Our warehouses move palletised goods between floor lanes, conveyors and low racking, today with pedestrian stackers and a driver each.
We want a driverless pallet stacker, a battery truck with a mast and forks, for the same aisles.

1. **Load.** 1,400 kg, with its centre 600 mm from the fork heel, lifted to a fork height of 1.6 m. The forks must stand a static proof of three times that load.
2. **Pallets.** Three-runner pallets, 1,200 x 1,000 mm, entered from the 1,000 mm side. The openings are 100 mm high and clear from 80 to 390 mm each side of the centre line. No bottom boards cross them.
3. **Space.** Gates, which the truck passes without a pallet, are 850 mm wide and 2,300 mm high. Overall length is at most 1,850 mm and turning radius at most 1,300 mm.
4. **Mass.** At most 800 kg with battery, for our goods lifts.
5. **Pace.** At least 1.2 m/s travelling laden, and 80 mm/s lifting laden.
6. **Floor and climate.** Dry indoor concrete, level, with dips and steps up to 4 mm; 5 to 35 °C.
7. **People.** They share the aisles. The truck must find its way without wires or markers in the floor, and meet ISO 3691-4.
8. **Energy.** Three hours of mixed work between charges, with 15 lifts an hour. It must use our 24 V, 100 A docks: two contacts, one 30 mm above the other, centred 250 mm above the floor on the truck's left.
9. **Upkeep.** A raised load can be lowered by hand without power. Battery, fuses and plugs are reached from the front.
10. **Volume and cost.** 300 a year, at no more than €15,000 each for parts and assembly.

---

Sizes are in millimetres; x runs along the forks from the body's front.

**Where 1,400 kg stands**

1. **Legs under the forks.** The load needs wheels beneath it.
   - A counterbalanced truck with its axle under the mast has the load centre 780 ahead. A counterweight 600 behind the axle would need 1,400 x 780 / 600 = 1,820 kg, against 800 kg for the whole truck.
   - Legs outside the pallet make the truck at least 1,000 + 2 x 130 = 1,260 wide, against 850.
   - So each fork is an upturned channel that nests over a fixed leg.

2. **Worst load position.** The forks' inside corner has a radius of 50, which keeps a pallet about 40 off the heel. The load centre is then at x = 1,095, still inside the bogie pivots at 1,120. With the drive wheel at 138, each leg tip carries about 7.4 kN: half of 1,364 kg, plus some 74 kg of truck.

3. **Solid legs.** Each is one S355 bar, 130 x 50, running under the whole column, so no butt joint interrupts it. At the column's rear face, 7.4 kN x 745 / 54,170 mm³ = 102 MPa.

4. **Two rollers per leg.** They sit 106 apart in a rocking bogie, so each takes about 380 kg of its 600 kg rating. The bogie swings 8 degrees; a 4 mm step needs about 2.

**Getting 55 mm forks to carry it**

5. **Ribs inside the channel.** The forks are 680 over both, 1,150 long, and 85 high when down. Side walls and two 15 thick ribs deepen to 70 at the root. Where the corner radius ends, 6.87 kN x 590 x 40.9 / 1.78 million mm⁴ = 93 MPa. The corner itself is estimated at 165 MPa, so about 500 at threefold proof. That rules out S355 there; the ribs are wear steel 450 HB, welded warm. Fork walls and carriage are S460, for the sake of their welds.

**1.6 m of lift under a 2.3 m gate**

6. **Half-stroke ram with chains.** A ram pushing the carriage directly would need a rod end already above 1.5 m when down, and above 3 m when up. Instead the ram moves 760 and two leaf chains double it to 1,520. Fork tops go from 85 to 1,605.

7. **Single-stage mast.** Fixed columns that end at 1,995 pass the gate. A telescopic mast would add columns and rollers, and cost.

8. **Cylinder.** Ram force is 2 x (13.7 + 1.2) = 30 kN. A 50 bore needs 30,000 / 1,963 = 15.3 MPa; a 40 bore would need 24, above the bought pack's 20. At relief the ram gives 39 kN. Nothing guides the rod's head, which stands 820 above the gland when up. Held rigidly there, the 40 rod buckles at π² x 210,000 x 125,700 / (4 x 820²) = 97 kN, which leaves room for some give in the gland and barrel. At 48 mm/s the ram takes 1.44 kW from a 2.2 kW pump motor.

9. **Guide rollers 300 apart.** Each bears 13.7 kN x 725 / 300 / 2 = 17 kN, against 72 kN static. Closer rollers keep the mast short but press harder on the track.

**One wheel that drives and steers**

10. **One steered drive.** Two fixed driven wheels under the body would scrub sideways in every turn, because the load rollers in the legs cannot swivel. So one wheel both drives and steers.
    - *Traction:* 4.8 N m x 26 x 0.95 = 118 N m, or 1,030 N at the 230 wheel. Rolling resistance at 2 % of 2,080 kg is 410 N. 3,000 rpm gives 1.39 m/s.
    - *Steering:* turning the 75 wide tyre on the spot under 6.1 kN takes about 6,100 x 0.8 x 0.019 = 93 N m. The servo gives 45 x 66 / 18 = 165 N m.
    - *Bearings:* a crossed roller ring carries wheel load and tilting. A 6906 bearing holds the pinion's foot, so most of the tooth force stays off the reducer.

11. **Loose, milled deck.** Welding would pull the bearing seats out of true. The deck is milled separately and screwed beneath two welded bars; the wheel presses it against them.

12. **Sprung castors.** Two steady the body's sides. They follow a 5 dip and meet a hard stop after 10 upward.

**Seeing, stopping and staying powered**

13. **Sensors.** The navigation scanner stands in the mast head and looks out above the columns; its top is at 2,055. Two safety scanners and a contact edge guard the front. Fork tips and carriage carry photoelectric sensors.

14. **Stopping.** Scanners, contact edge, stop buttons and cover switches feed a two-channel safety controller. It removes drive torque, drops the brake and cuts pump and lowering valve.

15. **Battery.** The docks set 24 V; eight cells of 3.2 V and 120 Ah give 3.07 kWh. Lifting at 50 % efficiency takes 15 x 30 kN x 0.76 m / 0.5 / 3,600 s = 190 W on average. Travel for a third of the time, at 70 %, takes 410 N x 1.39 m/s / 0.7 / 3 = 270 W. With about 130 W for electronics and brake, that is some 5 hours.

16. **Heat.** The traction controller sits on a 20 thick aluminium plate against the bare bulkhead. A filtered fan blows air in, which leaves through the wheel bay.

17. **Moving cables.** Fork leads hang in an energy chain of radius 38. Drive leads have slack loops for ±90 degrees. The hydraulic hose stays fixed.

**Making 300 a year without moulds or dies**

- *Frame, carriage, forks:* laser-cut plate, sawn bar and rolled channel, welded in jigs. Flat plates, straight bars and bevelled edges suit this; cast parts would need patterns.
- *Covers:* laser-cut sheet with rolled corners or brake bends, powder coated.
- *Cylinder:* honed tube and chromed bar. The barrel's mouth is ground after welding, clear of the seal's stroke.
- *Shafts, gland, sheaves:* turned. Sheave tracks are induction hardened against chain pressure.
- *Steering gears:* hobbed.
- *Bought:* motors, gearbox, wheel, rollers, bearings, power pack, chains, battery, sensors, controllers.

**Assembly and service**

1. Weld and coat frame and carriage.
2. Screw in the deck; fit bogies and low scanners.
3. Hang gearbox and wheel from below; add ring gear, motor, brake, steering motor and castors.
4. Lower in the cylinder, then the carriage; add crosshead, sheaves, chains and mast caps.
5. Fit power pack, electrical panel and battery; lay cables.
6. Fit guard, cover, console and head. Prove the stop circuit, bleed the ram, calibrate.

In service, two latches free the front cover, which exposes the battery and the lowering valve's hand knob. Two more free the console panel, for fuses and plugs.

**Check against the brief**

1. *Load and height:* 1,605 at the heel unladen; 1,600 there with the load is not shown yet. Under load the tips fall below 1,600: roller play alone takes them 1,290 / 300 = 4 down, and chains, mast, legs and forks give besides. How far the heel sinks has to be worked out before release; the chain anchors' nuts can make up a few millimetres. Nominal stresses are 93 MPa in the forks and 102 in the legs. Threefold proof: not shown yet, and to be tested. The forks' welds are estimated at up to 140 MPa under rated load, and 3 x 140 = 420 would be past the 345 of S355. The S460 of carriage and fork walls has 440 at 25 thick, and is welded with wire to match. That leaves under 5 % on an estimate, so the release needs a full calculation of these welds. Stronger steel does not lengthen the welds' fatigue life, which is to be tested too.
2. *Pallets:* met. Forks lie 160 to 340 off centre and 85 high, in openings from 80 to 390 and 100 high. Pallets with boards across the legs' path cannot be entered, and conveyors and racking must leave the floor free for legs and rollers, 80 high. The buyer has yet to confirm that they do.
3. *Space:* met; 736 wide of 850, 2,055 high of 2,300, 1,633 long of 1,850, turning radius √(1,020² + 240²) + 128 = 1,180 of 1,300.
4. *Mass:* 680 kg estimated; to be weighed.
5. *Pace:* met by calculation, 1.39 m/s body first and 96 mm/s lifting. Forks first it is held to 0.3 m/s, because no safety scanner looks that way. As people share the aisles, safety-rated detection must cover forks and load there too; how it sees past a pallet has to be worked out.
6. *Floor:* bogies and castors follow 4 mm dips, met. Steps: missed from rest, because starting laden with the load rollers against a 4 mm step needs about 2 x 7.4 kN / 2 x 0.48 = 3.6 kN, and the drive peaks at 300 N m / 0.115 m = 2.6 kN. So the controller must learn to back the truck off by 200 and take a run, which isn't in the model yet: the step costs 14.8 kN x 4 mm = 59 J, and 0.3 m/s brings 2,080 x 0.3² / 2 = 94 J. The drive's 1,030 - 410 = 620 N reach that speed in 94 / 620 = 0.15 m. Rolling over one is to be tested, as is temperature.
7. *People:* navigation needs no floor markers. ISO 3691-4: missed forks first, for want of the detection named under pace; the rest is to be tested, above all sideways stability with a raised load, and braking. A 12 N m brake would give up to 312 N m / 0.115 m / 680 kg = 0.41 g empty, less what the rotor absorbs; the truck tips at about 0.42 g. So the brake has 8 N m, which leaves 0.27 g but lengthens the laden stop by half. At 208 N m / 0.115 m / 2,080 kg = 0.87 m/s² that stop takes 1.39² / (2 x 0.87) = 1.1 m, or 1.8 m with half a second to respond; the scanners' fields reach 3 m. The console's stop button is out of reach from the forks, so two more stand on the body's top, one at each side, 260 ahead of the fork heels.
8. *Energy:* dock contacts met, 30 apart, one above the other, and centred 250 up on the left; three hours to be tested.
9. *Upkeep:* met; the 36 kg battery wants two people.
10. *Cost:* not costed; parts and assembly have to be priced at 300 a year, against the €15,000, before release. One drive unit, a single-stage mast and no moulds or dies serve it.

The other weak spot is track pressure under the guide rollers, estimated at 540 MPa and to be tested. The gate leaves height for a wider roller spacing if the track wears.

**Open points**

Not yet in the model that follows, and holding up its release: detection forks first, and the controller's run at steps. Also to be worked out before release: the heel's height under load, the forks' welds and the cost.

design.py (build123d, millimetres) builds the pieces and their assembly, and ends with product, the parts list, where each made piece names the folder of its shop programs. Its other words: bodies: what moves as one, the first standing still; joins: how the copies of a body hold; joints: a tree, each at 0 in the pose drawn; stops: copies that meet at the end of a range; couples: gears, screws, belts and cables; rolls: how it runs on the floor; springs: their two ends; cables: drawn only; order: each copy with the way it comes from, and how far; show: about six seconds of the product at work; along: threaded on before the wire is fixed; carries: the load of its use; yearly: how many are made in a year; spec: the ratings, loads, sizes and flows of such a product; drives: what moves each axis; tools: tool points with their payload; unit: two parts of one bought reducer or screw. Part 1 of 6:

FILE: design.py
"""Driverless pallet stacker, 1400 kg to 1.6 m. x runs along the forks from the body's front; left is +y."""
import functools
import math

from build123d import *


UP, DOWN, FORE, AFT, LEFT, RIGHT = (0, 0, 1), (0, 0, -1), (-1, 0, 0), (1, 0, 0), (0, 1, 0), (0, -1, 0)
SIDES = (1, -1)

# ISO metric fasteners: pitch, clearance hole, head (diameter, height, key), nut (across flats, height)
PITCH = {3: 0.5, 4: 0.7, 5: 0.8, 6: 1, 8: 1.25, 10: 1.5, 12: 1.75, 14: 2, 20: 2.5}
WIDE, WELD_NUT_HOLE = {6: 8, 8: 11}, 10.5  # wide holes take up the scatter of the welded frame
CLEAR = {3: 3.4, 4: 4.5, 5: 5.5, 6: 6.6, 8: 9, 10: 11, 12: 13, 14: 15}
HEADS = {"ISO4762": {3: (5.5, 3, 2.5), 4: (7, 4, 3), 5: (8.5, 5, 4), 6: (10, 6, 5), 8: (13, 8, 6), 10: (16, 10, 8)},
         "ISO7380": {4: (7.6, 2.2, 2.5), 5: (9.5, 2.75, 3), 6: (10.5, 3.3, 4), 8: (14, 4.4, 5)},
         "ISO10642": {4: (8.96, 2.48, 2.5), 6: (13.44, 3.72, 4), 10: (22.4, 6.2, 6)}}
NUTS = {3: (5.5, 2.4), 4: (7, 3.2), 8: (13, 6.8), 12: (18, 10.8), 14: (21, 12.8)}

# Body
HALF = 340  # half the width
BACK = 375
TOP = 1185
CORNER = 100  # radius of the two front corners
CLEARANCE = 25  # skirt above the floor
SIDE_T, SIDE_X = 8, 120
INSIDE = HALF - SIDE_T
SKIRT_T, SKIRT_TOP = 6, 200
WINDOW_Y, WINDOW_Z = 130, (95, 145)  # the scanners look out here
WAIST_Z = 808  # where the console hood stands on the side plates
REST_SCREWS = [(170, 340), (225, 340)]
CLIP_SCREW = (215, 168)
EDGE_END, EDGE_Z, EDGE_OUT, EDGE_H = 290, 57, 28, 62  # contact edge
RAIL_T, RAIL_H, RAIL_SCREWS_X = 8, 40, (155, 225)

# Mast
MAST_X, MAST_DEPTH, MAST_HALF, MAST_TOP = 255, 120, 310, 1995
COLUMN_W, COLUMN_T = 70, 15
TRACK_X = MAST_X + MAST_DEPTH / 2
CAP_T, CAP_SCREW_Y = 5, 275
TOP_BEAM_T, TOP_BEAM_HALF, TOP_BEAM_Z = 15, 285, (1785, 1910)
TOP_SLOW, TOP_GAP, TOP_SWITCH_D, TOP_SWITCH_L, TOP_NUT = 110, 4, 18, 60, (24, 4)  # a switch slows the lift for its last 110; its gap is set by its thread
DUCT, DUCT_WALL, DUCT_Z = 20, 1.5, (1090, 1800)
DUCT_GAP = 4  # the duct stands off the column's flange, clear of the guide rollers
DUCT_Y = MAST_HALF - COLUMN_W - DUCT_GAP - DUCT / 2
HEAD_PORT = (222, 1845, 36)  # y, z and diameter of the cable hole
GUARD_T, GUARD_HALF, GUARD_Z = 5, 290, (1195, 1595)
GUARD_SCREW_Y, GUARD_SCREW_Z = 262, (1258, 1550)
GUARD_HOLE, GUARD_SLEEVE, GUARD_WASHER = 13, GUARD_T + 0.2, 1.6  # the washers seat on sleeves, so that the guard can expand

# Chassis
BULK_T = 12
BULK_X = MAST_X - BULK_T
GATE_HALF = 140  # the drive swings through this opening
GATE_GUARD_T, GATE_GUARD_Z, GATE_SCREW_Y = 2, 40, 105
DECK_Z, DECK_T, DECK_END = 303, 20, 272
DECK_TOP = DECK_Z + DECK_T
DECK_X, DECK_HALF, WING_Y, LINTEL_GAP = 8, 165, 172, 1  # the deck is bolted in between two welded wings
DECK_BAR, DECK_BAR_Y, DECK_SCREW_X, DECK_SCREW_Y = (138, 50, 25), 165, (120, 170, 220), 152
AIR_WINDOW, AIR_WINDOW_AT = (80, 80), (90, 235)  # the cooling air leaves by the wheel bay
STRIP_T = 15  # closes the gap between column and side plate
RISER_Y, RISER_Z, RISER_D = 175, 268, 44  # cables leave the wheel bay here
LANE_Z, LANE_H, LANE_Y, LANE_L = 1030, 32, 189, 98  # wiring lane of the panel
WIRE_Z, RISER_X, LOOP_Z, EDGE_PORT = 1027, 285, 615, (135, 70)  # cable ways
TRUNK, TRUNK_WALL, TRUNK_Y, TRUNK_Z = (40, 50), 2, 182, (400, 850)  # keeps the rising cables off the carriage
LEG_Z, LEG_H, LEG_W, LEG_END = 22, 50, 130, 1150
LEG_TOP = LEG_Z + LEG_H
LEG_SLOT, LEG_SLOT_X, LEG_SLOT_R = 98, 1020, 10  # takes the bogie
BEVEL_W, BEVEL_X, BEAM_W = 8, 395, 100  # bevels of the legs' top edges and of the beam's welds
ROLLER_D, ROLLER_W, ROLLER_PITCH, ROLLER_SHIM = 80, 70, 106, 2
PIVOT_X, PIVOT_Z, PIVOT_GROOVE = 1120, LEG_Z + LEG_H / 2, (17, 6.3)
ROLLER_X = [PIVOT_X - s * ROLLER_PITCH / 2 for s in SIDES]
AXLE_D, SPIGOT_D, SPIGOT_TIGHT, ROCKER_T = 20, 16, 0.025, 10
ROCKER_Y, PRONG_Y = ROLLER_W / 2 + ROLLER_SHIM, (LEG_W + LEG_SLOT) / 4
PIVOT_BUSH, BUSH_FLANGE = 23, (30, 1.5)
ROCK_R, ROCK_HOLE = 28, 14  # an M6 screw stands in this hole of the rocker and ends its swing
B6204, B6305, SEAT_TIGHT = (20, 47, 14), (25, 62, 17), 0.015  # the outer rings turn, so their seats are N7

# Carriage and forks, in their lowest place; the truck travels with them raised a little
RAISED = 20
FORK_Y, FORK_W, FORK_H, FORK_T, FORK_TOP, FORK_BEND = 250, 180, 55, 6, 85, 9  # for three-runner pallets 1200 x 1000, ISO 6780, entered from the 1000 side
HEEL_X, FORK_L = 455, 1150
FORK_Z = FORK_TOP - FORK_H
TIP_L, TIP_R, TIP_ANGLE, TIP_RISE, NOSE_T = 125, 50, 25, 14, 5
TIP_X = HEEL_X + FORK_L - TIP_L
TIP_SENSOR_X, TIP_SENSOR_SCREWS = 98, (-9, 9)
RIB_T, RIB_H, RIB_L = 15, 40, 900  # the heels run on inside the forks as ribs
RIB_DROP, RIB_DEEP, ROOT_L, HEEL_R = 15, (30, 250, 550), 150, 50  # at the root ribs and side walls are deeper, and a rib reaches up to the fork's top
RIB_INSIDE = FORK_W / 2 - FORK_T - RIB_T
RIB_Y = FORK_W / 2 - FORK_T - RIB_T / 2
LEAD_TUBE = (8, 1)  # carries the tip sensor's lead under the fork, over the leg's bevel
LEAD_Y, LEAD_Z = FORK_Y - LEG_W / 2, FORK_TOP - FORK_T - LEAD_TUBE[0] / 2
PLATE_X, PLATE_T, PLATE_TOP, PLATE_HALF = 385, 25, 470, 305
ROOT_X = PLATE_X + PLATE_T
HEEL_L, HEEL_Z = HEEL_X - ROOT_X, (163, 215)
HEEL_T, HEEL_INSET, HEEL_SNIPE = 8, 5, 10  # the plate that closes each heel
CHEEK_X, CHEEK_Y, CHEEK_T = 278, 210, 25
GUIDE_D, GUIDE_W, GUIDE_Z, GUIDE_Y, GUIDE_BORE, GUIDE_PLAY = 89, 50, (120, 420), 239, 35, 1  # combined rollers
STUB_D, STUB_COLLAR, STUB_JOURNAL, JOURNAL_D = 40, 55, 40, GUIDE_BORE + 0.035
STUB_FLAT, STUB_BORE = 15, 8  # the flat keeps the side roller upright; a key sets its play through the bore
LUG_X, LUG_HALF, LUG_Z, LUG_T, LUG_WING = 350, 86, 140, 20, (8, 120)
NUT_WINDOW = (40, 66)  # room for a spanner behind each chain anchor; the welds stop short of it
PALLET_SENSOR = (-135, 115)  # y, z; it faces the pallet's deck both on the floor and on the forks
WIRE_AT, WIRE_TAB_Z = (325, 128), 400  # draw wire

# Energy chain of the fork sensors' leads: it hangs from bulkhead and carriage in one loop
TRACK_H, TRACK_W, TRACK_R, TRACK_Y = 12.5, 27, 38, -188
TRACK_END_Z, TRACK_LOOP_Z, TRACK_POST = (945, 200), 170, 40  # fixed and moving end, the loop's centre with the forks down, and the fixed end's standoffs
END_L, END_T, END_SCREWS = 50, 3, (20, 14)  # end brackets; how far up their two screws are, and how far apart
LEAD_D, LEAD_OFF, LEAD_PITCH, LEAD_CROSS_Z, LEAD_RISE_Y = 4, 7, 4.2, 88, -154  # the leads run so far off the carriage plate
CLAMP_H, CLAMP_SCREW, CLAMP_Y, CLAMP_Z = 14, 16, (130, -100), 215  # two clamps hold the lead that crosses the carriage, and one all three

# Lift cylinder, shut
RAM_X, STROKE, BORE, BARREL_D, BARREL_L, ROD_D, ROD_L = 320, 760, 50, 60, 900, 40, 870
FOOT_H, FOOT_PILOT, FOOT_SPIGOT, PORT_Z, PORT_FLAT, PORT_D = 45, 30, 8, 23, 26, 18  # port ISO 9974 M18 x 1.5
FOOT_PLUG = 28  # keeps the piston above the foot's weld
BARREL_Z = LEG_TOP + FOOT_H
BARREL_TOP = BARREL_Z + BARREL_L
PISTON_Z, PISTON_H, PISTON_STUD = BARREL_Z + FOOT_PLUG, 45, 20
ROD_PILOT, ROD_THREAD, ROD_CONE = (24, 7), 39, (0.5, 2)  # the pilot centres the piston, the cone leads wiper and bush on
PIN_HOLE, PIN_PCD = (6, 8), 28  # a pin spanner tightens the piston
CUP_Z, WEAR_Z, WEAR_H, WEAR_D = 7, 23, 9.7, 47
GLAND_D, GLAND_T, GLAND_PCD, COLLAR_H, COLLAR_LIP = 84, 15, 72, 30, 12
VENT_D, COLLAR_VENT, GLAND_VENT, GLAND_RELIEF = 3, 4, 26, 29  # air way of the rod side, down from the collar's top
GLAND_IN = BARREL_TOP - PISTON_Z - PISTON_H - STROKE
MOUTH_D, MOUTH_L, MOUTH_ANGLE = 51, 70, 15  # ground after welding, from the collar's top to well past its weld; a cone leads the piston's seal on
TOP_SWITCH = (-CHEEK_Y - CHEEK_T / 2, PLATE_TOP + 2 * STROKE - TOP_SLOW)  # y, z; it reads the right cheek's edge
BUSH_D, BUSH_L, WIPER_D, WIPER_H = 44, 30, 50, 7
CROSSHEAD, ROD_SOCKET, CROSS_AXLE_Z = (50, 90, 78), 15, 47
ROD_SCREW_Z, ROD_SCREW_BORE, AXLE_SCREW_Y = 23, 17, 28
CROSSHEAD_Z = PISTON_Z + PISTON_H + ROD_L - ROD_SOCKET
SHEAVE_Z = CROSSHEAD_Z + CROSS_AXLE_Z
CHAIN_R, CHAIN_D, CHAIN_W, SHEAVE_D, SHEAVE_Y = 50, 13, 24, 108, 46
SHEAVE_RIB, SHEAVE_RIB_D, B6305_BALL = 3, 55, 11.5  # a rib between the outer rings of its two bearings holds a sheave both ways
SHEAVE_ROOT_R = 1  # in the corners of the chain's hardened track
SHEAVE_W = 2 * B6305[2] + SHEAVE_RIB
SHEAVE_BEARING_Y = (SHEAVE_Y, SHEAVE_Y + B6305[2] + SHEAVE_RIB)
CHAIN_Y = SHEAVE_Y + SHEAVE_W / 2
CROSS_AXLE_L, CLIP_T, CLIP_GROOVE = 178, 1.2, 23.9
CLIP_Y = SHEAVE_Y + SHEAVE_W
ANCHOR_Z, ANCHOR_T, ANCHOR_HALF, ANCHOR_END = 860, 20, 130, 300
ANCHOR_SHANK, ANCHOR_OUT, ANCHOR_HEAD = 65, 25, 40
U_BOLT_Z = 895
HOSE_Y, HOSE_Z, HOSE_D, HOSE_HOLE = -108, 810, 15, 36  # EN 857 2SC DN8, least bend radius 85
ELBOW_REACH, VALVE_REACH, FERRULE = 19, 59, 34
DROP_Y, HOSE_CLIP_Z, HOSE_CLIP = -PORT_FLAT - VALVE_REACH, 480, 24

# Drive and steering
STEER_X, STEER_RANGE = 138, 90
WHEEL_D, WHEEL_W, WHEEL_PCD, WHEEL_WEB = 230, 75, 90, (-25, -13)
LAY_Y, HELICAL, BEVEL = 66, 53 / 13, 70 / 11  # gearbox, 26:1
CASE_Z, CASE_R, SLEW_Z = (236, 276), 60, 280
SLEW_BORE, SLEW_D, SLEW_H, SLEW_PITCH, SLEW_PCD = 90, 210, 25, 147.5, (112, 187)
SLEW_SINK, DECK_BORE = (14, 8.6), 160  # counterbores of the slewing ring
MODULE, RING_TEETH, PINION_TEETH, BACKLASH = 3, 66, 18, 0.15
RING_HUB, RING_HUB_H, RING_FACE, RING_BORE = 140, 23, 25, 70
MOTOR_Z = SLEW_Z + SLEW_H + RING_HUB_H + RING_FACE
MOTOR_D, MOTOR_L, MOTOR_PILOT, MOTOR_PCD, MOTOR_FLANGE = 140, 190, 80, 164, 10
BRAKE_D, BRAKE_L, BRAKE_PCD, ENCODER_PCD = 128, 57.4, 112, 72
PINION_ANGLE = 42.5 * 360 / RING_TEETH  # the pinion stands before a gap of the ring gear
PINION_R = MODULE * (RING_TEETH + PINION_TEETH) / 2
PINION_Z, PINION_FACE, PINION_HUB, PINION_H, PINION_BORE, KEY, KEY_L = 326, 30, 34, 54, 16, 5, 25
B6906, PINION_RELIEF = (30, 47, 9), (40, 1)  # carries the pinion's foot in the deck
SLEEVE_D, SLEEVE_L, STAND_R, STAND_ANGLES, STAND_T = 20, 53, 47, (-15, 28, 71), 12
SERVO_Z, SERVO_PILOT, SERVO_PCD = DECK_TOP + SLEEVE_L + STAND_T, 52, 62
STOP_R, STOP_ANGLE, HOME_R = 120, 122, 116

# Sprung castors
CASTOR_AT, CASTOR_H, CASTOR_D, CASTOR_TRAIL, CASTOR_BOLTS = (170, 255), 105, 75, 22, 60
CARRIER, CARRIER_T, POST_Y, POST_D, CASTOR_TRAVEL = (82, 110), 12, 38, 16, (-5, 10)
POST_GUIDE, GUIDE_SPIGOT, STOP_TUBE, NIPPLE_Z = (30, 100), 22, (20, 1.5), 250
POST_PLAY = 0.5  # takes up the scatter of the welded guides
POST_Z = CASTOR_H + CARRIER_T
SPRING_D, SPRING_WIRE, SPRING_COILS, SPRING_FREE = 30, 4, 8, 100

# Green cover
COVER_T, COVER_GAP, COVER_END, COVER_Z, COVER_R = 2, 2, 132, (182, 816), 45
LATCH_Y, LATCH_Z, LATCH, LATCH_CUT, LATCH_STUDS = 180, 788, (70, 36), (46, 26), 58
LATCH_THROW, LATCH_BITE = 9, 7
PULL_Z, PULL, PULL_CUT, PULL_STUDS = 668, (102, 62), (74, 46), 88
HOOK_Y, HOOK_T, PAD_Y = 150, 4, 130
PAD_L = 30
SWITCH_L, SWITCH_GAP, SWITCH_TAB, COVER_SWITCH_Y, HATCH_SWITCH_V = 35, 2, (30, 60, 6), -210, 262  # interlocks of cover and console

# Console: u runs to the right, v up the slope
HOOD_T, HOOD_BEND, CONSOLE_Z, SLOPE, PANEL_T = 3, 4, 888, 60, 2
RIM, RIM_TOP, LAP, HOOD_GAP = 20, 303, 10, 1.5
CONSOLE_SCREWS = [(s * 308, RIM_TOP + LAP) for s in SIDES]
SEAM, HATCH_LATCH = 1.5, (200, 68)
HATCH_W = COVER_GAP + PANEL_T  # the panel lies on pads, in the rim
LEDGE_V, HATCH_RIB_U, HATCH_RIB_H, RIB_NOTCH = (HATCH_LATCH[1] - WAIST_Z + LATCH_Z, RIM_TOP - 15), 125, 14, 6
HOOD_UNDER = TOP - HOOD_T
RIDGE_X = (HOOD_UNDER - CONSOLE_Z) / math.tan(math.radians(SLOPE))
CONSOLE = Plane((0, 0, CONSOLE_Z), x_dir=RIGHT, z_dir=(-math.sin(math.radians(SLOPE)), 0, math.cos(math.radians(SLOPE))))
SCREEN_V, SCREEN, SCREEN_CUT, SCREEN_DEPTH, GLASS = 178, (205, 160), (192, 146), 34, (164, 120)
SCREEN_SCREWS, GASKET = (84, 45), 1  # the gasket as squeezed
SCREEN_BACK = GASKET - SCREEN_DEPTH
BUTTON_HOLE = 22.3  # IEC 60947-5-1
CONTROLS = {"Stop button": (201, 225), "Start button": (160, 140), "Reset button": (237, 140), "Key switch": (-201, 218), "Mode selector": (-237, 140), "Pendant socket": (-160, 140)}
AERIAL_X, AERIAL_Y, AERIAL_H = 205, (231, 0, -231), 145
SIDE_STOP, STOP_LABEL_D = (196, 312), 45  # x, y of the stop buttons on the body's top, within reach from the forks
HOOD_SCREWS = [(x, s * (MAST_HALF + INSIDE) / 2) for x in (BULK_X + BULK_T / 2, BACK - STRIP_T / 2) for s in SIDES]

# Head
HEAD_T, HEAD_X, HEAD_FLAT, HEAD_SWEEP, HEAD_R = 2, 145, 110, 20, 50
HEAD_Z, HEAD_EAR, HEAD_CHIN = (1780, 2000), 1712, (200, 265)
SCOOP_Z, SCOOP_Y = 1930, (175, 225)
HEAD_SCREWS = [(x, z) for x in (295, BACK - COLUMN_T / 2) for z in (1735, 1980)]
SHELF_T, SHELF_END, SHELF_TOP = 4, 238, 1915
LIDAR_X, LIDAR_D, LIDAR_EARS, LIDAR_TOP = 193, 88, 104, 2055
BEACON_AT, BEACON_EARS = (200, -120), 64
SPEAKER_AT, SPEAKER_EARS = (198, 105), 76
STALK_T, STALK_W, STALK_X, STALK_DROP, STALK_TILT, STALK_SCREWS = 4, 30, 215, 65, 25, (172, 192)
CAMERA, CAMERA_SCREWS = (96, 46, 36), 16

# Supply and electrics
BATTERY, BATTERY_Y, TRAY_TOP, TRAY_T, TRAY_X, TRAY_Y = (205, 210, 435), 217, 365, 4, 12, 132  # it slides out under the hood's edge
BATTERY_FOOT, BATTERY_EAR = [(26, 165), (26, 245)], (100, 770)
BATTERY_PLUG, PLUG_NOSE, PLUG_GRIP, PLUG_AT = (80, 30, 45), (72, 22, 25), 0.05, (88, 96, 735)
FEED_FUSES, FEED_EAR = (44, 24, 40), 8  # holder of the control and safety fuses, on the battery plug
PACK_Y, PACK_Z, PACK_HOLES, TANK, MANIFOLD_H = -208, 652, 82, (135, 240, 238), 38
PACK_PLATE_T, PACK_PLATE_SCREWS, PACK_PORT = 10, [(-72, 48), (72, 48)], (-130, 46)
PACK_X = BULK_X - PACK_PLATE_T
VALVE_Y, VALVE_L, COIL, COIL_TOP = -30, 56, (40, 36), 33  # the lowering valve looks forward, at the green cover
SCANNER_AT, SCANNER_Z, SCANNER_PCD, BRACKET_T, BRACKET_SCREW = (58, 215), 33, 50, 4, 13
CHARGE_AT, CHARGE_SCREWS, CHARGE_POLES = (212, 250), 84, 30
CHARGE_BOSS, CHARGE_LUG = (60, 30, 12), (2.5, 18, 24)  # the boss lines the side plate; palm, offset and length of a lug
PANEL_GAP, BACKPLATE_T, PANEL_HALF, PANEL_Z, PANEL_STEP = 15, 4, 322, (812, 908, 1162), 88
PANEL_X = BULK_X - PANEL_GAP - BACKPLATE_T
PANEL_SCREWS = [*((s * y, LANE_Z) for s in SIDES for y in (305, 115)), (215, 850)]
HEAT_PLATE, HEAT_PLATE_Z, HEAT_SCREWS = (170, 200, 20), 780, (110, 80)  # leads the traction controller's heat into the bulkhead
HEAT_X, BASE_T, BASE_SCREWS = BULK_X - HEAT_PLATE[2], 5, (154, 150)  # the controller's own base
FAN_AT, FAN, FAN_BORE, FAN_HUB, FAN_SCREWS, FILTER_T = (160, 1125), (80, 25), 76, 35, 71.5, 8  # it blows filtered air in through the bulkhead
BOARD, BOARD_AT, BOARD_HOLES, BOARD_T, STANDOFF = (150, 96), (235, 1108), (140, 86), 1.6, 10
BOARD_PLUGS = {"supply": -54.5, "converter": -43, "safety": -33, "pack": -21, "charge": -9, "head": 4, "console": 21, "forks": 36, "computer": 47, "fan": 57}  # along the lower edge
DEVICES = {  # width, height, depth, and y, z of each copy on the panel
    "Computer": ((190, 104, 42), [(40, 1108)]), "Radio": ((100, 80, 30), [(-145, 1096)]), "Converter": ((60, 100, 38), [(-268, 1106)]),
    "Safety controller": ((200, 84, 50), [(208, 956)]), "Contactor": ((50, 70, 56), [(50, 950), (130, 850)]),
    "Fuse": ((28, 76, 56), [(-30, 950), (-92, 950), (286, 852)]), "Steering controller": ((130, 80, 45), [(-220, 958)]), "Traction controller": ((140, 170, 56), [(0, 790)])}
ON_PANEL = [name for name in DEVICES if name != "Traction controller"]
EAR, EAR_T = 7, 3
PLUGS = {"Computer": (0, 10), "Radio": (3, 1), "Converter": (0, 2), "Safety controller": (13, 5), "Contactor": (1, 0), "Steering controller": (3, 2), "Traction controller": (0, 4)}  # on top, below
PLUG_PITCH, PLUG_OUT, PLUG_H = 15, 18, 8
STUDS = {"Steering controller": [(-48, -22), (-24, -22)], "Contactor": [(-13, 0), (13, 0)], "Fuse": [(0, 24), (0, -24)], "Traction controller": [(30, 62), (-35, 62), (-35, -60), (0, -60), (35, -60), (50, 0)]}
STUD_D, STUD_H = 12, 14


def polar(d, count, start=0, centre=(0, 0)):
    """Places evenly spaced on a circle."""
    turns = [math.radians(start + 360 * k / count) for k in range(count)]
    return [(centre[0] + d / 2 * math.cos(a), centre[1] + d / 2 * math.sin(a)) for a in turns]


def grid(width, height, centre=(0, 0)):
    """The four corners of a rectangle."""
    return [(centre[0] + a * width / 2, centre[1] + b * height / 2) for a in SIDES for b in SIDES]


def ear_holes(name):
    """y, z of the screws that hold the copies of a device on the panel."""
    (width, _, _), places = DEVICES[name]
    return [(y + s * (width / 2 + EAR), z) for y, z in places for s in SIDES]


def seat_of(name):
    """x of the face that a device is screwed to."""
    return PANEL_X if name in ON_PANEL else HEAT_X


STEER_AT = (STEER_X, 0)
PINION_AT = polar(2 * PINION_R, 1, PINION_ANGLE, STEER_AT)[0]
STAND_HOLES = [polar(2 * STAND_R, 1, a)[0] for a in STAND_ANGLES]
STAND_AT = [polar(2 * STAND_R, 1, PINION_ANGLE + a, PINION_AT)[0] for a in STAND_ANGLES]
STOPS_AT = [polar(2 * STOP_R, 1, 90 + s * STOP_ANGLE, STEER_AT)[0] for s in SIDES]
POSTS_AT = [(CASTOR_AT[0], s * CASTOR_AT[1] + k * POST_Y) for s in SIDES for k in SIDES]
INNER_BOLTS, OUTER_BOLTS = polar(SLEW_PCD[0], 12, 15), polar(SLEW_PCD[1], 12, 15)
MOTOR_BOLTS, BRAKE_BOLTS, SERVO_BOLTS, GLAND_BOLTS = polar(MOTOR_PCD, 4, 45), polar(BRAKE_PCD, 3, 90), polar(SERVO_PCD, 4, 45), polar(GLAND_PCD, 6)
BRACKET_Y = [s * SCANNER_AT[1] + k * BRACKET_SCREW for s in SIDES for k in SIDES]
CAP_SCREWS = [(TRACK_X + s * (MAST_DEPTH - COLUMN_T) / 2, CAP_SCREW_Y) for s in SIDES]
DRAW_WIRE_SCREWS = [(WIRE_AT[0], WIRE_AT[1] + s * 38) for s in SIDES]
U_BOLT_R = BARREL_D / 2 + 4
DECK_SCREWS = [(x, s * DECK_SCREW_Y) for s in SIDES for x in DECK_SCREW_X]
HEAT_HOLES, BASE_HOLES = grid(*HEAT_SCREWS, (0, HEAT_PLATE_Z)), grid(*BASE_SCREWS, DEVICES["Traction controller"][1][0])
FAN_HOLES = grid(FAN_SCREWS, FAN_SCREWS, FAN_AT)
FIXED_END_HOLES, MOVING_END_HOLES = ([(TRACK_Y + s * END_SCREWS[1] / 2, z + END_SCREWS[0]) for s in SIDES] for z in TRACK_END_Z)
CLAMP_HOLES = [*((y, LEAD_CROSS_Z + CLAMP_SCREW) for y in CLAMP_Y), (LEAD_RISE_Y + CLAMP_SCREW, CLAMP_Z)]
HATCH_LATCHES = [(s * HATCH_LATCH[0], HATCH_LATCH[1]) for s in SIDES]
HATCH_STUDS = [(u + k * LATCH_STUDS / 2, v) for u, v in HATCH_LATCHES for k in SIDES]


# ---------------------------------------------------------------- features

def eased(points):
    """The corners of an outline as (start, middle, end). A third number rounds a corner, or chamfers it if it is negative."""
    out = []
    for k, p in enumerate(points):
        here, size = Vector(*p[:2]), p[2] if len(p) > 2 else 0
        a, b = ((Vector(*points[i % len(points)][:2]) - here).normalized() for i in (k - 1, k + 1))
        half = math.radians(a.get_angle(b)) / 2
        reach = size / math.tan(half) if size > 0 else -size
        out.append((here + a * reach, here + (a + b).normalized() * size * (1 / math.sin(half) - 1) if size > 0 else None, here + b * reach))
    return out


def chain(points, closed=True):
    """The lines and arcs through these corners."""
    corners, edges = eased(points), []
    for k, (start, middle, end) in enumerate(corners):
        if (end - start).length > 1e-6:
            edges.append(Edge.make_three_point_arc(start, middle, end) if middle is not None else Edge.make_line(start, end))
        following = corners[(k + 1) % len(corners)][0]
        if (closed or k + 1 < len(corners)) and (following - end).length > 1e-6:
            edges.append(Edge.make_line(end, following))
    return edges


def outline(points, mode=Mode.ADD):
    """Adds a closed outline to the sketch."""
    add(Face(Wire(chain(points))), mode=mode)


def mirrored(points):
    """A half outline and its mirror image about the second axis."""
    return [*points, *((-p[0], *p[1:]) for p in reversed(points))]


def bent(points, t, r):
    """The section of a bent sheet: one face runs through the points, and the metal lies to their left; r is the inner radius."""
    ways = [(Vector(*b) - Vector(*a)).normalized() for a, b in zip(points, points[1:])]
    near, far = [], []
    for p, a, b in zip(points, [ways[0], *ways], [*ways, ways[-1]]):
        q = Vector(*p) + Vector(-a.Y - b.Y, a.X + b.X) * (t / (1 + a.dot(b)))
        turn = a.cross(b).Z
        radii = (0, 0) if abs(turn) < 1e-9 else (r + t, r) if turn > 0 else (r, r + t)
        near.append((*p, radii[0]))
        far.append((q.X, q.Y, radii[1]))
    return near + far[::-1]


def wrap(path, keep, t):
    """Adds an upright wall of sheet whose outer face follows the path counter-clockwise, trimmed to what lies in the solid keep."""
    box = keep.bounding_box()
    for edge in chain(path, closed=False):
        face = Face.extrude(edge.moved(Pos(0, 0, box.min.Z - 1)), (0, 0, box.size.Z + 2))
        for kept in (face & keep).faces():
            outward = kept.normal_at(edge.position_at(0.5)).dot(edge.tangent_at(0.5).cross(Vector(UP)))
            add(Solid.thicken(kept, -t if outward > 0 else t))


def front_path(end, out=0):
    """The plan of the body's front, from the left side round to the right, so far outside the skin."""
    return [(end, HALF + out), (-out, HALF + out, CORNER + out), (-out, -HALF - out, CORNER + out), (end, -HALF - out)]


def head_path(end, inset=0):
    """The plan of the head's bowed front, so far inside its skin."""
    half, slope = MAST_HALF + HEAD_T - inset, math.tan(math.radians(HEAD_SWEEP))
    flat = HEAD_FLAT - inset * math.tan(math.radians(HEAD_SWEEP / 2))
    left = [(end, half), (HEAD_X + inset + (half - flat) * slope, half, HEAD_R - inset), (HEAD_X + inset, flat, HEAD_R - inset)]
    return left + [(p[0], -p[1], *p[2:]) for p in reversed(left)]


def at(point, way=UP):
    """A place whose z points that way."""
    return Plane(point, z_dir=way).location


def block(x, y, z, mode=Mode.ADD):
    """A box between two values on each axis."""
    with Locations((min(x), min(y), min(z))):
        Box(abs(x[1] - x[0]), abs(y[1] - y[0]), abs(z[1] - z[0]), align=Align.MIN, mode=mode)


def boss(points, way, d, length, mode=Mode.ADD):
    """Round bosses that start at the points."""
    with Locations(*(at(p, way) for p in points)):
        Cylinder(d / 2, length, align=(Align.CENTER, Align.CENTER, Align.MIN), mode=mode)


def holes(points, way, d, depth):
    boss(points, way, d, depth, Mode.SUBTRACT)


def blind_taps(points, way, d, depth):
    """Blind threads, with the tap drill three pitches deeper."""
    holes(points, way, d, depth)
    holes(points, way, d - PITCH[d], depth + 3 * PITCH[d])


def countersinks(points, way, d, depth, tapped=False):
    """Holes for ISO 10642 screws."""
    head = HEADS["ISO10642"][d][0]
    holes(points, way, d if tapped else CLEAR[d], depth)
    with Locations(*(at(p, way) for p in points)):
        Cone(head / 2, d / 2, (head - d) / 2, align=(Align.CENTER, Align.CENTER, Align.MIN), mode=Mode.SUBTRACT)


def circles(points, d, mode=Mode.SUBTRACT):
    with Locations(*points):
        Circle(d / 2, mode=mode)


def level(points, z):
    return [(x, y, z) for x, y in points]


def turned(profile, axis=Axis.Z, mode=Mode.ADD):
    """Revolves a profile of (radius, place along the axis)."""
    plane = Plane(axis.position, x_dir=AFT, z_dir=Vector(AFT).cross(axis.direction))
    revolve(plane * Face(Wire(chain(profile))), axis, mode=mode)


def ring(bore, d, low, high, ease=0):
    """The profile of a ring, its edges chamfered by ease."""
    return [(bore / 2, low, -ease), (d / 2, low, -ease), (d / 2, high, -ease), (bore / 2, high, -ease)]


def gear_face(teeth):
    """Involute teeth, 20 degrees, as the hob leaves them, with one tooth on +x."""
    pitch, angle = MODULE * teeth / 2, math.radians(20)
    base, tip, depth = pitch * math.cos(angle), pitch + MODULE, 1.25 * MODULE
    half = (math.pi * MODULE / 2 - BACKLASH) / 2
    corner = half + depth * math.tan(angle)
    roll = depth / math.tan(angle)
    start = math.hypot(pitch - depth, roll) if depth < pitch * math.sin(angle) ** 2 else base + 0.1
    run = math.sqrt(start ** 2 - (pitch - depth) ** 2)
    root = [(math.hypot(pitch - depth, u), (corner - u) / pitch + math.atan2(u, pitch - depth)) for u in (run * k / 4 for k in range(4))]
    involute = lambda r: math.tan(math.acos(base / r)) - math.acos(base / r)
    root = [(r, corner / pitch - (a - corner / pitch)) for r, a in root]
    flank = [(r, half / pitch + involute(pitch) - involute(r)) for r in (start + (tip - start) * k / 4 for k in range(5))]
    point = lambda r, a: Vector(r * math.cos(a), r * math.sin(a))
    edges, step = [], 2 * math.pi / teeth
    for turn in (k * step for k in range(teeth)):
        rising, falling = ([point(r, turn + s * a) for r, a in root + flank] for s in (-1, 1))
        edges += [Edge.make_spline(rising), Edge.make_three_point_arc(rising[-1], point(tip, turn), falling[-1]), Edge.make_spline(falling[::-1]),
                  Edge.make_three_point_arc(falling[0], point(root[0][0], turn + step / 2), point(root[0][0], turn + step - root[0][1]))]
    return Face(Wire(edges))


# ---------------------------------------------------------------- chassis and mast, one weldment

BEAM_HALF = FORK_Y - LEG_W / 2


def make_leg_beam():
    """Ties the legs together and carries the cylinder; its ends are bevelled for their welds."""
    with BuildPart() as beam:
        with BuildSketch(Plane.YZ):
            outline(mirrored([(BEAM_HALF, 0, -BEVEL_W), (BEAM_HALF, LEG_H, -BEVEL_W)]))
        extrude(amount=-BEAM_W)
        holes([(RAM_X - BACK, 0, LEG_H)], DOWN, FOOT_PILOT, FOOT_SPIGOT + 2)  # socket for the cylinder's foot
        blind_taps([(x - BACK, y, LEG_H) for x, y in DRAW_WIRE_SCREWS], DOWN, 5, 12)
    return beam.part


LEG_L, PIVOT_AT = LEG_END - MAST_X, PIVOT_X - MAST_X


def make_leg_bar():
    """One bar from the bulkhead to the bogie: the whole column stands on it, and no seam crosses it."""
    with BuildPart() as bar:
        block((0, LEG_L), (-LEG_W / 2, LEG_W / 2), (0, LEG_H))
        point, start = BEVEL_W + 1, BEVEL_X - MAST_X
        for y in (s * (LEG_W / 2 + 1) for s in SIDES):  # the bevels run out behind the column
            with BuildSketch(Plane.YZ.offset(start)):
                outline([(y, LEG_H - point), (y + point, LEG_H), (y - point, LEG_H)])
            extrude(amount=LEG_L, mode=Mode.SUBTRACT)
            turned([(0, 0), (point, point), (0, point)], Axis((start, y, LEG_H - point), UP), Mode.SUBTRACT)
        with BuildSketch():
            with Locations((LEG_SLOT_X - MAST_X, 0)):
                RectangleRounded(LEG_L, LEG_SLOT, LEG_SLOT_R, align=(Align.MIN, Align.CENTER))
        extrude(amount=LEG_H, mode=Mode.SUBTRACT)
        for y, d in ((LEG_W / 2, AXLE_D + 0.03), (-LEG_SLOT / 2, SPIGOT_D + 0.03)):  # bores of the pivot, led in from the left
            holes([(PIVOT_AT, y, LEG_H / 2)], RIGHT, d, LEG_W / 2)
        turned([(0, -1), (AXLE_D / 2 - 0.5, -1), (AXLE_D / 2 + 0.5, 0), (0, 0)], Axis((PIVOT_AT, LEG_W / 2, LEG_H / 2), LEFT), Mode.SUBTRACT)
        holes([(LEG_L, PRONG_Y, LEG_H / 2)], FORE, 6, LEG_END - PIVOT_X)
        countersinks([(PIVOT_AT - ROCK_R, LEG_W / 2, LEG_H / 2)], RIGHT, 6, LEG_W / 2, tapped=True)
    return bar.part


@functools.cache
def make_left_column():
    """Its origin lies on the floor, under the middle of the web's outer face."""
    with BuildPart() as column:
        with BuildSketch(Plane.XY.offset(LEG_TOP)):
            Rectangle(MAST_DEPTH, COLUMN_W, align=(Align.CENTER, Align.MAX))
            with Locations((0, -COLUMN_T)):
                Rectangle(MAST_DEPTH - 2 * COLUMN_T, COLUMN_W, align=(Align.CENTER, Align.MAX), mode=Mode.SUBTRACT)
        extrude(amount=MAST_TOP - LEG_TOP)
        holes([(-MAST_DEPTH / 2, GUARD_SCREW_Y - MAST_HALF, z) for z in GUARD_SCREW_Z], AFT, 6, COLUMN_T)
        holes([(x - TRACK_X, 0, z) for x, z in HEAD_SCREWS[:2]], RIGHT, 6, COLUMN_T)
        blind_taps([(x - TRACK_X, 0, z) for x, z in HEAD_SCREWS[2:]], RIGHT, 6, 12)
        blind_taps([(x - TRACK_X, y - MAST_HALF, MAST_TOP) for x, y in CAP_SCREWS], DOWN, 6, 14)
    return column.part


def make_right_column():
    with BuildPart() as column:
        add(make_left_column().mirror(Plane.XZ))
    return column.part


def make_mast_cap():
    """Keeps the carriage in the mast; the ram reaches its end 10 before the upper roller gets here."""
    with BuildPart() as cap:
        with BuildSketch():
            RectangleRounded(MAST_DEPTH, COLUMN_W, 3)
        extrude(amount=CAP_T)
        holes([(x - TRACK_X, 0, 0) for x, _ in CAP_SCREWS], UP, CLEAR[6], CAP_T)
    return cap.part


def lane_slots():
    with Locations(*((s * LANE_Y, LANE_Z) for s in SIDES)):
        SlotOverall(LANE_L, LANE_H, mode=Mode.SUBTRACT)


def nut_windows(z):
    with Locations(*((s * CHAIN_Y, z) for s in SIDES)):
        RectangleRounded(*NUT_WINDOW, 8, mode=Mode.SUBTRACT)


def make_bulkhead():
    with BuildPart() as wall:
        with BuildSketch(Plane.YZ):
            outline(mirrored([(GATE_HALF, DECK_TOP + LINTEL_GAP), (GATE_HALF, CLEARANCE), (INSIDE, CLEARANCE), (INSIDE, HOOD_UNDER)]))
            circles([(s * RISER_Y, RISER_Z) for s in SIDES], RISER_D)
            circles([(HOSE_Y, HOSE_Z)], HOSE_HOLE)
            circles([(DROP_Y - HOSE_CLIP, HOSE_CLIP_Z)], 10)
            nut_windows(ANCHOR_Z + ANCHOR_T / 2)
            lane_slots()
            circles([(s * U_BOLT_R, U_BOLT_Z) for s in SIDES], CLEAR[8])
            circles([BATTERY_EAR, *((PACK_Y + y, PACK_Z + z) for y, z in PACK_PLATE_SCREWS)], 8)
            circles(PANEL_SCREWS + HEAT_HOLES, 6)
            circles(FAN_HOLES + FIXED_END_HOLES, 4)
            circles([FAN_AT], FAN_BORE)
        extrude(amount=BULK_T)
        blind_taps([(BULK_T / 2, y, HOOD_UNDER) for _, y in HOOD_SCREWS[:2]], DOWN, 6, 12)
    return wall.part


def make_deck_wing():
    """Ties side plate to bulkhead and carries a castor's guides; the right one is the left one turned over."""
    with BuildPart() as wing:
        with BuildSketch():
            outline([(BULK_X, WING_Y), (BULK_X, INSIDE), (SKIRT_T, INSIDE, CORNER - SKIRT_T), (SKIRT_T, WING_Y, 5)])
            circles(POSTS_AT[:2], GUIDE_SPIGOT + 0.25)
            with Locations(AIR_WINDOW_AT):
                RectangleRounded(*AIR_WINDOW, 15, mode=Mode.SUBTRACT)
        extrude(amount=DECK_T / 2, both=True)
    return wing.part


def make_deck_bar():
    """Lies on a wing and reaches over the deck, which the wheel presses up against it; the right one is the left one turned over."""
    length, width, height = DECK_BAR
    with BuildPart() as bar:
        block((BULK_X - length, BULK_X), (DECK_BAR_Y - width / 2, DECK_BAR_Y + width / 2), (-height / 2, height / 2))
        holes([(x, DECK_SCREW_Y, height / 2) for x in DECK_SCREW_X], DOWN, 10, height)
    return bar.part


def make_deck():
    """Carries the steered drive. Nothing is welded to it, so its bearing seats stay as they are milled; its shoulders stop on the bulkhead."""
    # shims at its six screws take up the scatter of the welded bars; they are left out
    with BuildPart() as deck:
        with BuildSketch():
            tongue = GATE_HALF - 2
            left = [(DECK_END, tongue, 5), (BULK_X, tongue), (BULK_X, DECK_HALF), (DECK_X, DECK_HALF, 5)]
            outline(left + [(p[0], -p[1], *p[2:]) for p in reversed(left)])
            circles([STEER_AT], DECK_BORE)
            circles(STAND_AT + STOPS_AT, 10)
            circles(DECK_SCREWS, CLEAR[10])
            circles([(STEER_X, HOME_R)], 12)
        extrude(amount=DECK_T)
        holes([(STEER_X, 0, 0)], UP, SLEW_D + 0.05, SLEW_Z + SLEW_H - DECK_Z)  # seat of the slewing ring
        holes([(STEER_X + x, y, DECK_T) for x, y in OUTER_BOLTS], DOWN, 8, DECK_T)
        holes([(*PINION_AT, DECK_T)], DOWN, B6906[1] + 0.02, B6906[2])
        holes([(*PINION_AT, DECK_T)], DOWN, PINION_RELIEF[0], B6906[2] + PINION_RELIEF[1])
        blind_taps([(DECK_END, s * GATE_SCREW_Y, DECK_T / 2) for s in SIDES], FORE, 6, 12)
    return deck.part


def side_plate(charging):
    with BuildPart() as plate:
        with BuildSketch(Plane.XZ):
            outline([(SIDE_X, CLEARANCE), (BACK, CLEARANCE), (BACK, HOOD_UNDER), (BULK_X, HOOD_UNDER), (BULK_X, WAIST_Z), (SIDE_X, WAIST_Z)])
            circles(REST_SCREWS, WIDE[8])
            circles([CLIP_SCREW], CLEAR[8])
            circles([(x, EDGE_Z) for x in RAIL_SCREWS_X], CLEAR[6])
            if charging:
                circles([EDGE_PORT], 12)
                with Locations(CHARGE_AT):
                    SlotOverall(*CHARGE_BOSS[:2], rotation=90, mode=Mode.SUBTRACT)
                circles([(CHARGE_AT[0], CHARGE_AT[1] + s * CHARGE_SCREWS / 2) for s in SIDES], 6)
        extrude(amount=SIDE_T / 2, both=True)
    return plate.part


def make_left_side_plate():
    return side_plate(charging=True)


def make_right_side_plate():
    return side_plate(charging=False)


def make_rear_strip():
    with BuildPart() as strip:
        with BuildSketch():
            Rectangle(STRIP_T, INSIDE - MAST_HALF)
        extrude(amount=HOOD_UNDER - LEG_TOP)
        blind_taps([(0, 0, HOOD_UNDER - LEG_TOP)], DOWN, 6, 12)
    return strip.part


def make_skirt():
    with BuildPart(mode=Mode.PRIVATE) as keep:
        block((-1, SIDE_X + 1), (-HALF - 1, HALF + 1), (CLEARANCE, SKIRT_TOP))
        for s in SIDES:
            block((-2, CORNER - 5), (s * WINDOW_Y, s * (HALF + 2)), WINDOW_Z, Mode.SUBTRACT)
    with BuildPart() as skirt:
        wrap(front_path(SIDE_X), keep.part, SKIRT_T)
        holes([(0, y, EDGE_Z) for y in BRACKET_Y], AFT, CLEAR[6], SKIRT_T)
    return skirt.part


def make_anchor_beam():
    """Holds the fixed chain ends, and is the saddle of the cylinder."""
    with BuildPart() as beam:
        with BuildSketch():
            depth = ANCHOR_END - MAST_X
            outline([(0, -ANCHOR_HALF), (depth, -ANCHOR_HALF, -25), (depth, ANCHOR_HALF, -25), (0, ANCHOR_HALF)])
            circles([(RAM_X - MAST_X, 0)], BARREL_D)
            circles([(RAM_X - CHAIN_R - MAST_X, s * CHAIN_Y) for s in SIDES], CLEAR[14])
        extrude(amount=ANCHOR_T)
    return beam.part


def make_top_beam():
    with BuildPart() as beam:
        with BuildSketch(Plane.YZ):
            outline(mirrored([(TOP_BEAM_HALF, 0, 8), (TOP_BEAM_HALF, TOP_BEAM_Z[1] - TOP_BEAM_Z[0], 8)]))
            circles([(HEAD_PORT[0], HEAD_PORT[1] - TOP_BEAM_Z[0])], HEAD_PORT[2])
            circles([(TOP_SWITCH[0], TOP_SWITCH[1] - TOP_BEAM_Z[0])], TOP_SWITCH_D)
        extrude(amount=TOP_BEAM_T)
    return beam.part


def make_cable_duct():
    with BuildPart() as duct:
        with BuildSketch():
            Rectangle(DUCT, DUCT)
            Rectangle(DUCT - 2 * DUCT_WALL, DUCT - 2 * DUCT_WALL, mode=Mode.SUBTRACT)
        extrude(amount=DUCT_Z[1] - DUCT_Z[0])
    return duct.part


def make_trunking():
    with BuildPart() as trunk:
        with BuildSketch():
            Rectangle(*TRUNK)
            Rectangle(*(size - 2 * TRUNK_WALL for size in TRUNK), mode=Mode.SUBTRACT)
        extrude(amount=TRUNK_Z[1] - TRUNK_Z[0])
    return trunk.part

def make_gate_guard():
    """Shuts the drive off from the mast; with its two screws out it lifts away when the wheel is changed."""
    with BuildPart() as guard:
        with BuildSketch(Plane.XY.offset(GATE_GUARD_Z)):
            half, back = GATE_HALF + 8, DECK_END + GATE_GUARD_T
            outline(bent([(MAST_X + 1, -half), (back, -half), (back, half), (MAST_X + 1, half)], GATE_GUARD_T, GATE_GUARD_T))
        extrude(amount=DECK_TOP - GATE_GUARD_Z)
        holes([(DECK_END, s * GATE_SCREW_Y, DECK_Z + DECK_T / 2) for s in SIDES], AFT, CLEAR[6], GATE_GUARD_T)
    return guard.part


ROCKER_AXLES = [(x - PIVOT_X, ROLLER_D / 2 - PIVOT_Z) for x in ROLLER_X]


def make_rocker():
    """Two of them make a bogie, which shares a leg's load between its rollers. Its origin lies on the pivot."""
    with BuildPart() as rocker:
        with BuildSketch(Plane.XZ):
            end = ROLLER_PITCH / 2 + 17
            outline([(-end, -24, 14), (end, -24, 14), (end, 8, 14), (0, 24, 60), (-end, 8, 14)])
            circles([(0, 0)], PIVOT_BUSH)
            circles(ROCKER_AXLES, SPIGOT_D)
            circles([(-ROCK_R, 0)], ROCK_HOLE)
        extrude(amount=ROCKER_T / 2, both=True)
    return rocker.part


def both_ends(half):
    """A profile from one of its ends, and that end's mirror image."""
    return [(p[0], -p[1], *p[2:]) for p in reversed(half)] + half


AXLE_PROFILE = both_ends([(AXLE_D / 2, ROCKER_Y, -0.5), ((SPIGOT_D + SPIGOT_TIGHT) / 2, ROCKER_Y), ((SPIGOT_D + SPIGOT_TIGHT) / 2, ROCKER_Y + ROCKER_T, -1), (0, ROCKER_Y + ROCKER_T)])
PIVOT_PROFILE = [(0, -LEG_W / 2), (SPIGOT_D / 2, -LEG_W / 2, -1), (SPIGOT_D / 2, -LEG_SLOT / 2), (AXLE_D / 2, -LEG_SLOT / 2, -0.5),
                 *((d / 2, PRONG_Y + s * PIVOT_GROOVE[1] / 2) for d, s in ((AXLE_D, -1), (PIVOT_GROOVE[0], -1), (PIVOT_GROOVE[0], 1), (AXLE_D, 1))), (AXLE_D / 2, LEG_W / 2, -1), (0, LEG_W / 2)]


def make_roller_axle():
    with BuildPart() as axle:
        turned(AXLE_PROFILE)
    return axle.part


def make_bogie_pivot():
    """Its shoulder stops on the far prong, and a set screw stands in its groove."""
    with BuildPart() as pivot:
        turned(PIVOT_PROFILE)
    return pivot.part


def make_switch_tab():
    """Its origin lies where the switch seats."""
    with BuildPart() as tab:
        width, reach, t = SWITCH_TAB
        with BuildSketch():
            outline(mirrored([(width / 2, -reach), (width / 2, width / 2, 10)]))
            circles([(0, 0)], 12)
        extrude(amount=-t)
    return tab.part


# ---------------------------------------------------------------- carriage and forks, one weldment

def make_carriage_plate():
    with BuildPart() as plate:
        with BuildSketch(Plane.YZ):
            under, edge = FORK_TOP - FORK_T, FORK_Y + FORK_W / 2
            outline(mirrored([(FORK_Y - RIB_INSIDE, FORK_Z), (FORK_Y - RIB_INSIDE, under, 3), (FORK_Y + RIB_INSIDE, under, 3), (FORK_Y + RIB_INSIDE, FORK_Z), (edge, FORK_Z),
                              (edge, HEEL_Z[1], 20), (PLATE_HALF, HEEL_Z[1] + 60, 20), (PLATE_HALF, PLATE_TOP, 30)]))
            with Locations((0, (HEEL_Z[1] + WIRE_TAB_Z) / 2 - 10)):  # the chain anchors are reached through here
                RectangleRounded(220, 190, 30, mode=Mode.SUBTRACT)
            nut_windows(LUG_Z + LUG_T / 2)
            circles([PALLET_SENSOR], 18)
            circles(CLAMP_HOLES, 5)
        extrude(amount=PLATE_T)
        blind_taps([(0, *p) for p in MOVING_END_HOLES], AFT, 4, 10)
    return plate.part


def make_cheek():
    with BuildPart() as cheek:
        with BuildSketch(Plane.XZ):
            front, back = CHEEK_X - TRACK_X, PLATE_X - TRACK_X
            outline([(front, LEG_TOP, 10), (back, LEG_TOP), (back, PLATE_TOP), (front, PLATE_TOP, 10)])
            circles([(0, z) for z in GUIDE_Z], STUB_D + 0.3)
        extrude(amount=CHEEK_T / 2, both=True)
    return cheek.part


STUB_L = GUIDE_Y - CHEEK_Y - CHEEK_T
STUB_PROFILE = [(STUB_BORE / 2, -CHEEK_T), (STUB_D / 2, -CHEEK_T, -1), (STUB_D / 2, 0), (STUB_COLLAR / 2, 0, -0.5), (STUB_COLLAR / 2, STUB_L, -0.5), (JOURNAL_D / 2, STUB_L),
                (JOURNAL_D / 2, STUB_L + STUB_JOURNAL, -1), (STUB_BORE / 2, STUB_L + STUB_JOURNAL)]


def make_roller_stub():
    with BuildPart() as stub:
        turned(STUB_PROFILE)
        block((-GUIDE_BORE, GUIDE_BORE), (STUB_FLAT, GUIDE_BORE), (STUB_L, STUB_L + STUB_JOURNAL), Mode.SUBTRACT)
    return stub.part


def make_chain_lug():
    with BuildPart() as lug:
        with BuildSketch():
            depth, reach = LUG_WING  # the wings carry the welds on past the spanner's windows
            left = [(0, reach), (-depth, reach), (-depth, LUG_HALF, 4), (LUG_X - PLATE_X, LUG_HALF, 10)]
            outline(left + [(p[0], -p[1], *p[2:]) for p in reversed(left)])
            circles([(RAM_X - PLATE_X, 0)], GLAND_D + 12)
            circles([(RAM_X + CHAIN_R - PLATE_X, s * CHAIN_Y) for s in SIDES], CLEAR[14])
        extrude(amount=LUG_T)
    return lug.part


def make_wire_tab():
    with BuildPart() as tab:
        with BuildSketch():
            reach = PLATE_X - WIRE_AT[0]
            outline([(reach, -12), (reach, 12), (-12, 12, 10), (-12, -12, 10)])
            circles([(0, 0)], CLEAR[4] + 1.5)
        extrude(amount=FORK_T)
    return tab.part


FORK_BELLY = [(0, 0), (RIB_DEEP[0], -RIB_DROP), (RIB_DEEP[1], -RIB_DROP), (RIB_DEEP[2], 0)]


def make_fork():
    with BuildPart() as fork:
        with BuildSketch(Plane.YZ):
            outline(bent([(FORK_W / 2, 0), (FORK_W / 2, FORK_H), (-FORK_W / 2, FORK_H), (-FORK_W / 2, 0)], FORK_T, FORK_BEND))
        extrude(amount=TIP_X - ROOT_X)
        with BuildSketch(*(Plane.XZ.offset(s * (FORK_W - FORK_T) / 2) for s in SIDES)):
            outline(FORK_BELLY)
        extrude(amount=FORK_T / 2, both=True)
        for s in SIDES:  # the ribs come up through the bends here; top and side walls run on to the carriage
            block((0, ROOT_L), (s * RIB_INSIDE, s * FORK_W), (RIB_H - 2, FORK_H), Mode.SUBTRACT)
        with BuildSketch(Plane.XY.offset(FORK_H)):  # the load rollers stand up through this window
            with Locations((PIVOT_X - ROOT_X, 0)):
                RectangleRounded(ROLLER_PITCH + 60, ROLLER_W + 10, 10)
        extrude(amount=-FORK_T, mode=Mode.SUBTRACT)
    return fork.part


def make_fork_rib():
    """Heel and rib are one plate with a round inside corner; the fork's top and side wall are welded to it, and share its moment."""
    with BuildPart() as rib:
        with BuildSketch(Plane.XZ):
            outline([*FORK_BELLY, (RIB_L, 0), (RIB_L, RIB_H), (ROOT_L, RIB_H), (ROOT_L, FORK_H),
                     (HEEL_L, FORK_H, HEEL_R), (HEEL_L, HEEL_Z[0] - FORK_Z, 10), (0, HEEL_Z[1] - FORK_Z)])
        extrude(amount=RIB_T / 2, both=True)
    return rib.part


def make_heel_plate():
    """Closes the heel between its ribs to a box, which leads the outer rib's moment to the cheek; the cut corners pass the ribs' seams and vent it."""
    slope = math.atan2(HEEL_Z[1] - HEEL_Z[0], HEEL_L)
    face, end = HEEL_L - HEEL_INSET, HEEL_T * math.sin(slope)
    top = HEEL_Z[1] - FORK_Z - HEEL_INSET / math.cos(slope)
    with BuildPart() as plate:
        with BuildSketch(Plane.XZ):
            outline(bent([(face, FORK_H), *((x, top - x * math.tan(slope)) for x in (face, end))], HEEL_T, HEEL_T))
        extrude(amount=RIB_INSIDE, both=True)
        chamfer(plate.faces().sort_by(Axis.Z)[-1].edges().filter_by(Plane.XZ), HEEL_SNIPE)
    return plate.part


def make_lead_tube():
    with BuildPart() as tube:
        turned(ring(LEAD_TUBE[0] - 2 * LEAD_TUBE[1], LEAD_TUBE[0], 0, TIP_X - BEVEL_X))
    return tube.part


TIP_PATH = [(0, -FORK_W / 2), (FORK_W / 2 / math.tan(math.radians(TIP_ANGLE)), 0, TIP_R), (0, FORK_W / 2)]


def make_fork_tip():
    with BuildPart() as tip:
        with BuildSketch():
            outline(TIP_PATH)
        extrude(amount=-FORK_T)
        countersinks([(TIP_SENSOR_X, y, 0) for y in TIP_SENSOR_SCREWS], DOWN, 4, FORK_T)
    return tip.part


def make_fork_nose():
    with BuildPart(mode=Mode.PRIVATE) as keep:
        with BuildSketch(Plane.XZ):
            outline([(3, 0), (TIP_L + 1, TIP_RISE), (TIP_L + 1, FORK_H - FORK_T), (3, FORK_H - FORK_T)])
        extrude(amount=FORK_W, both=True)
        block((TIP_L - 20, TIP_L + 2), (-10, 10), (FORK_H - 28, FORK_H - 13), Mode.SUBTRACT)  # the tip sensor looks out here
    with BuildPart() as nose:
        wrap(TIP_PATH, keep.part, NOSE_T)
    return nose.part
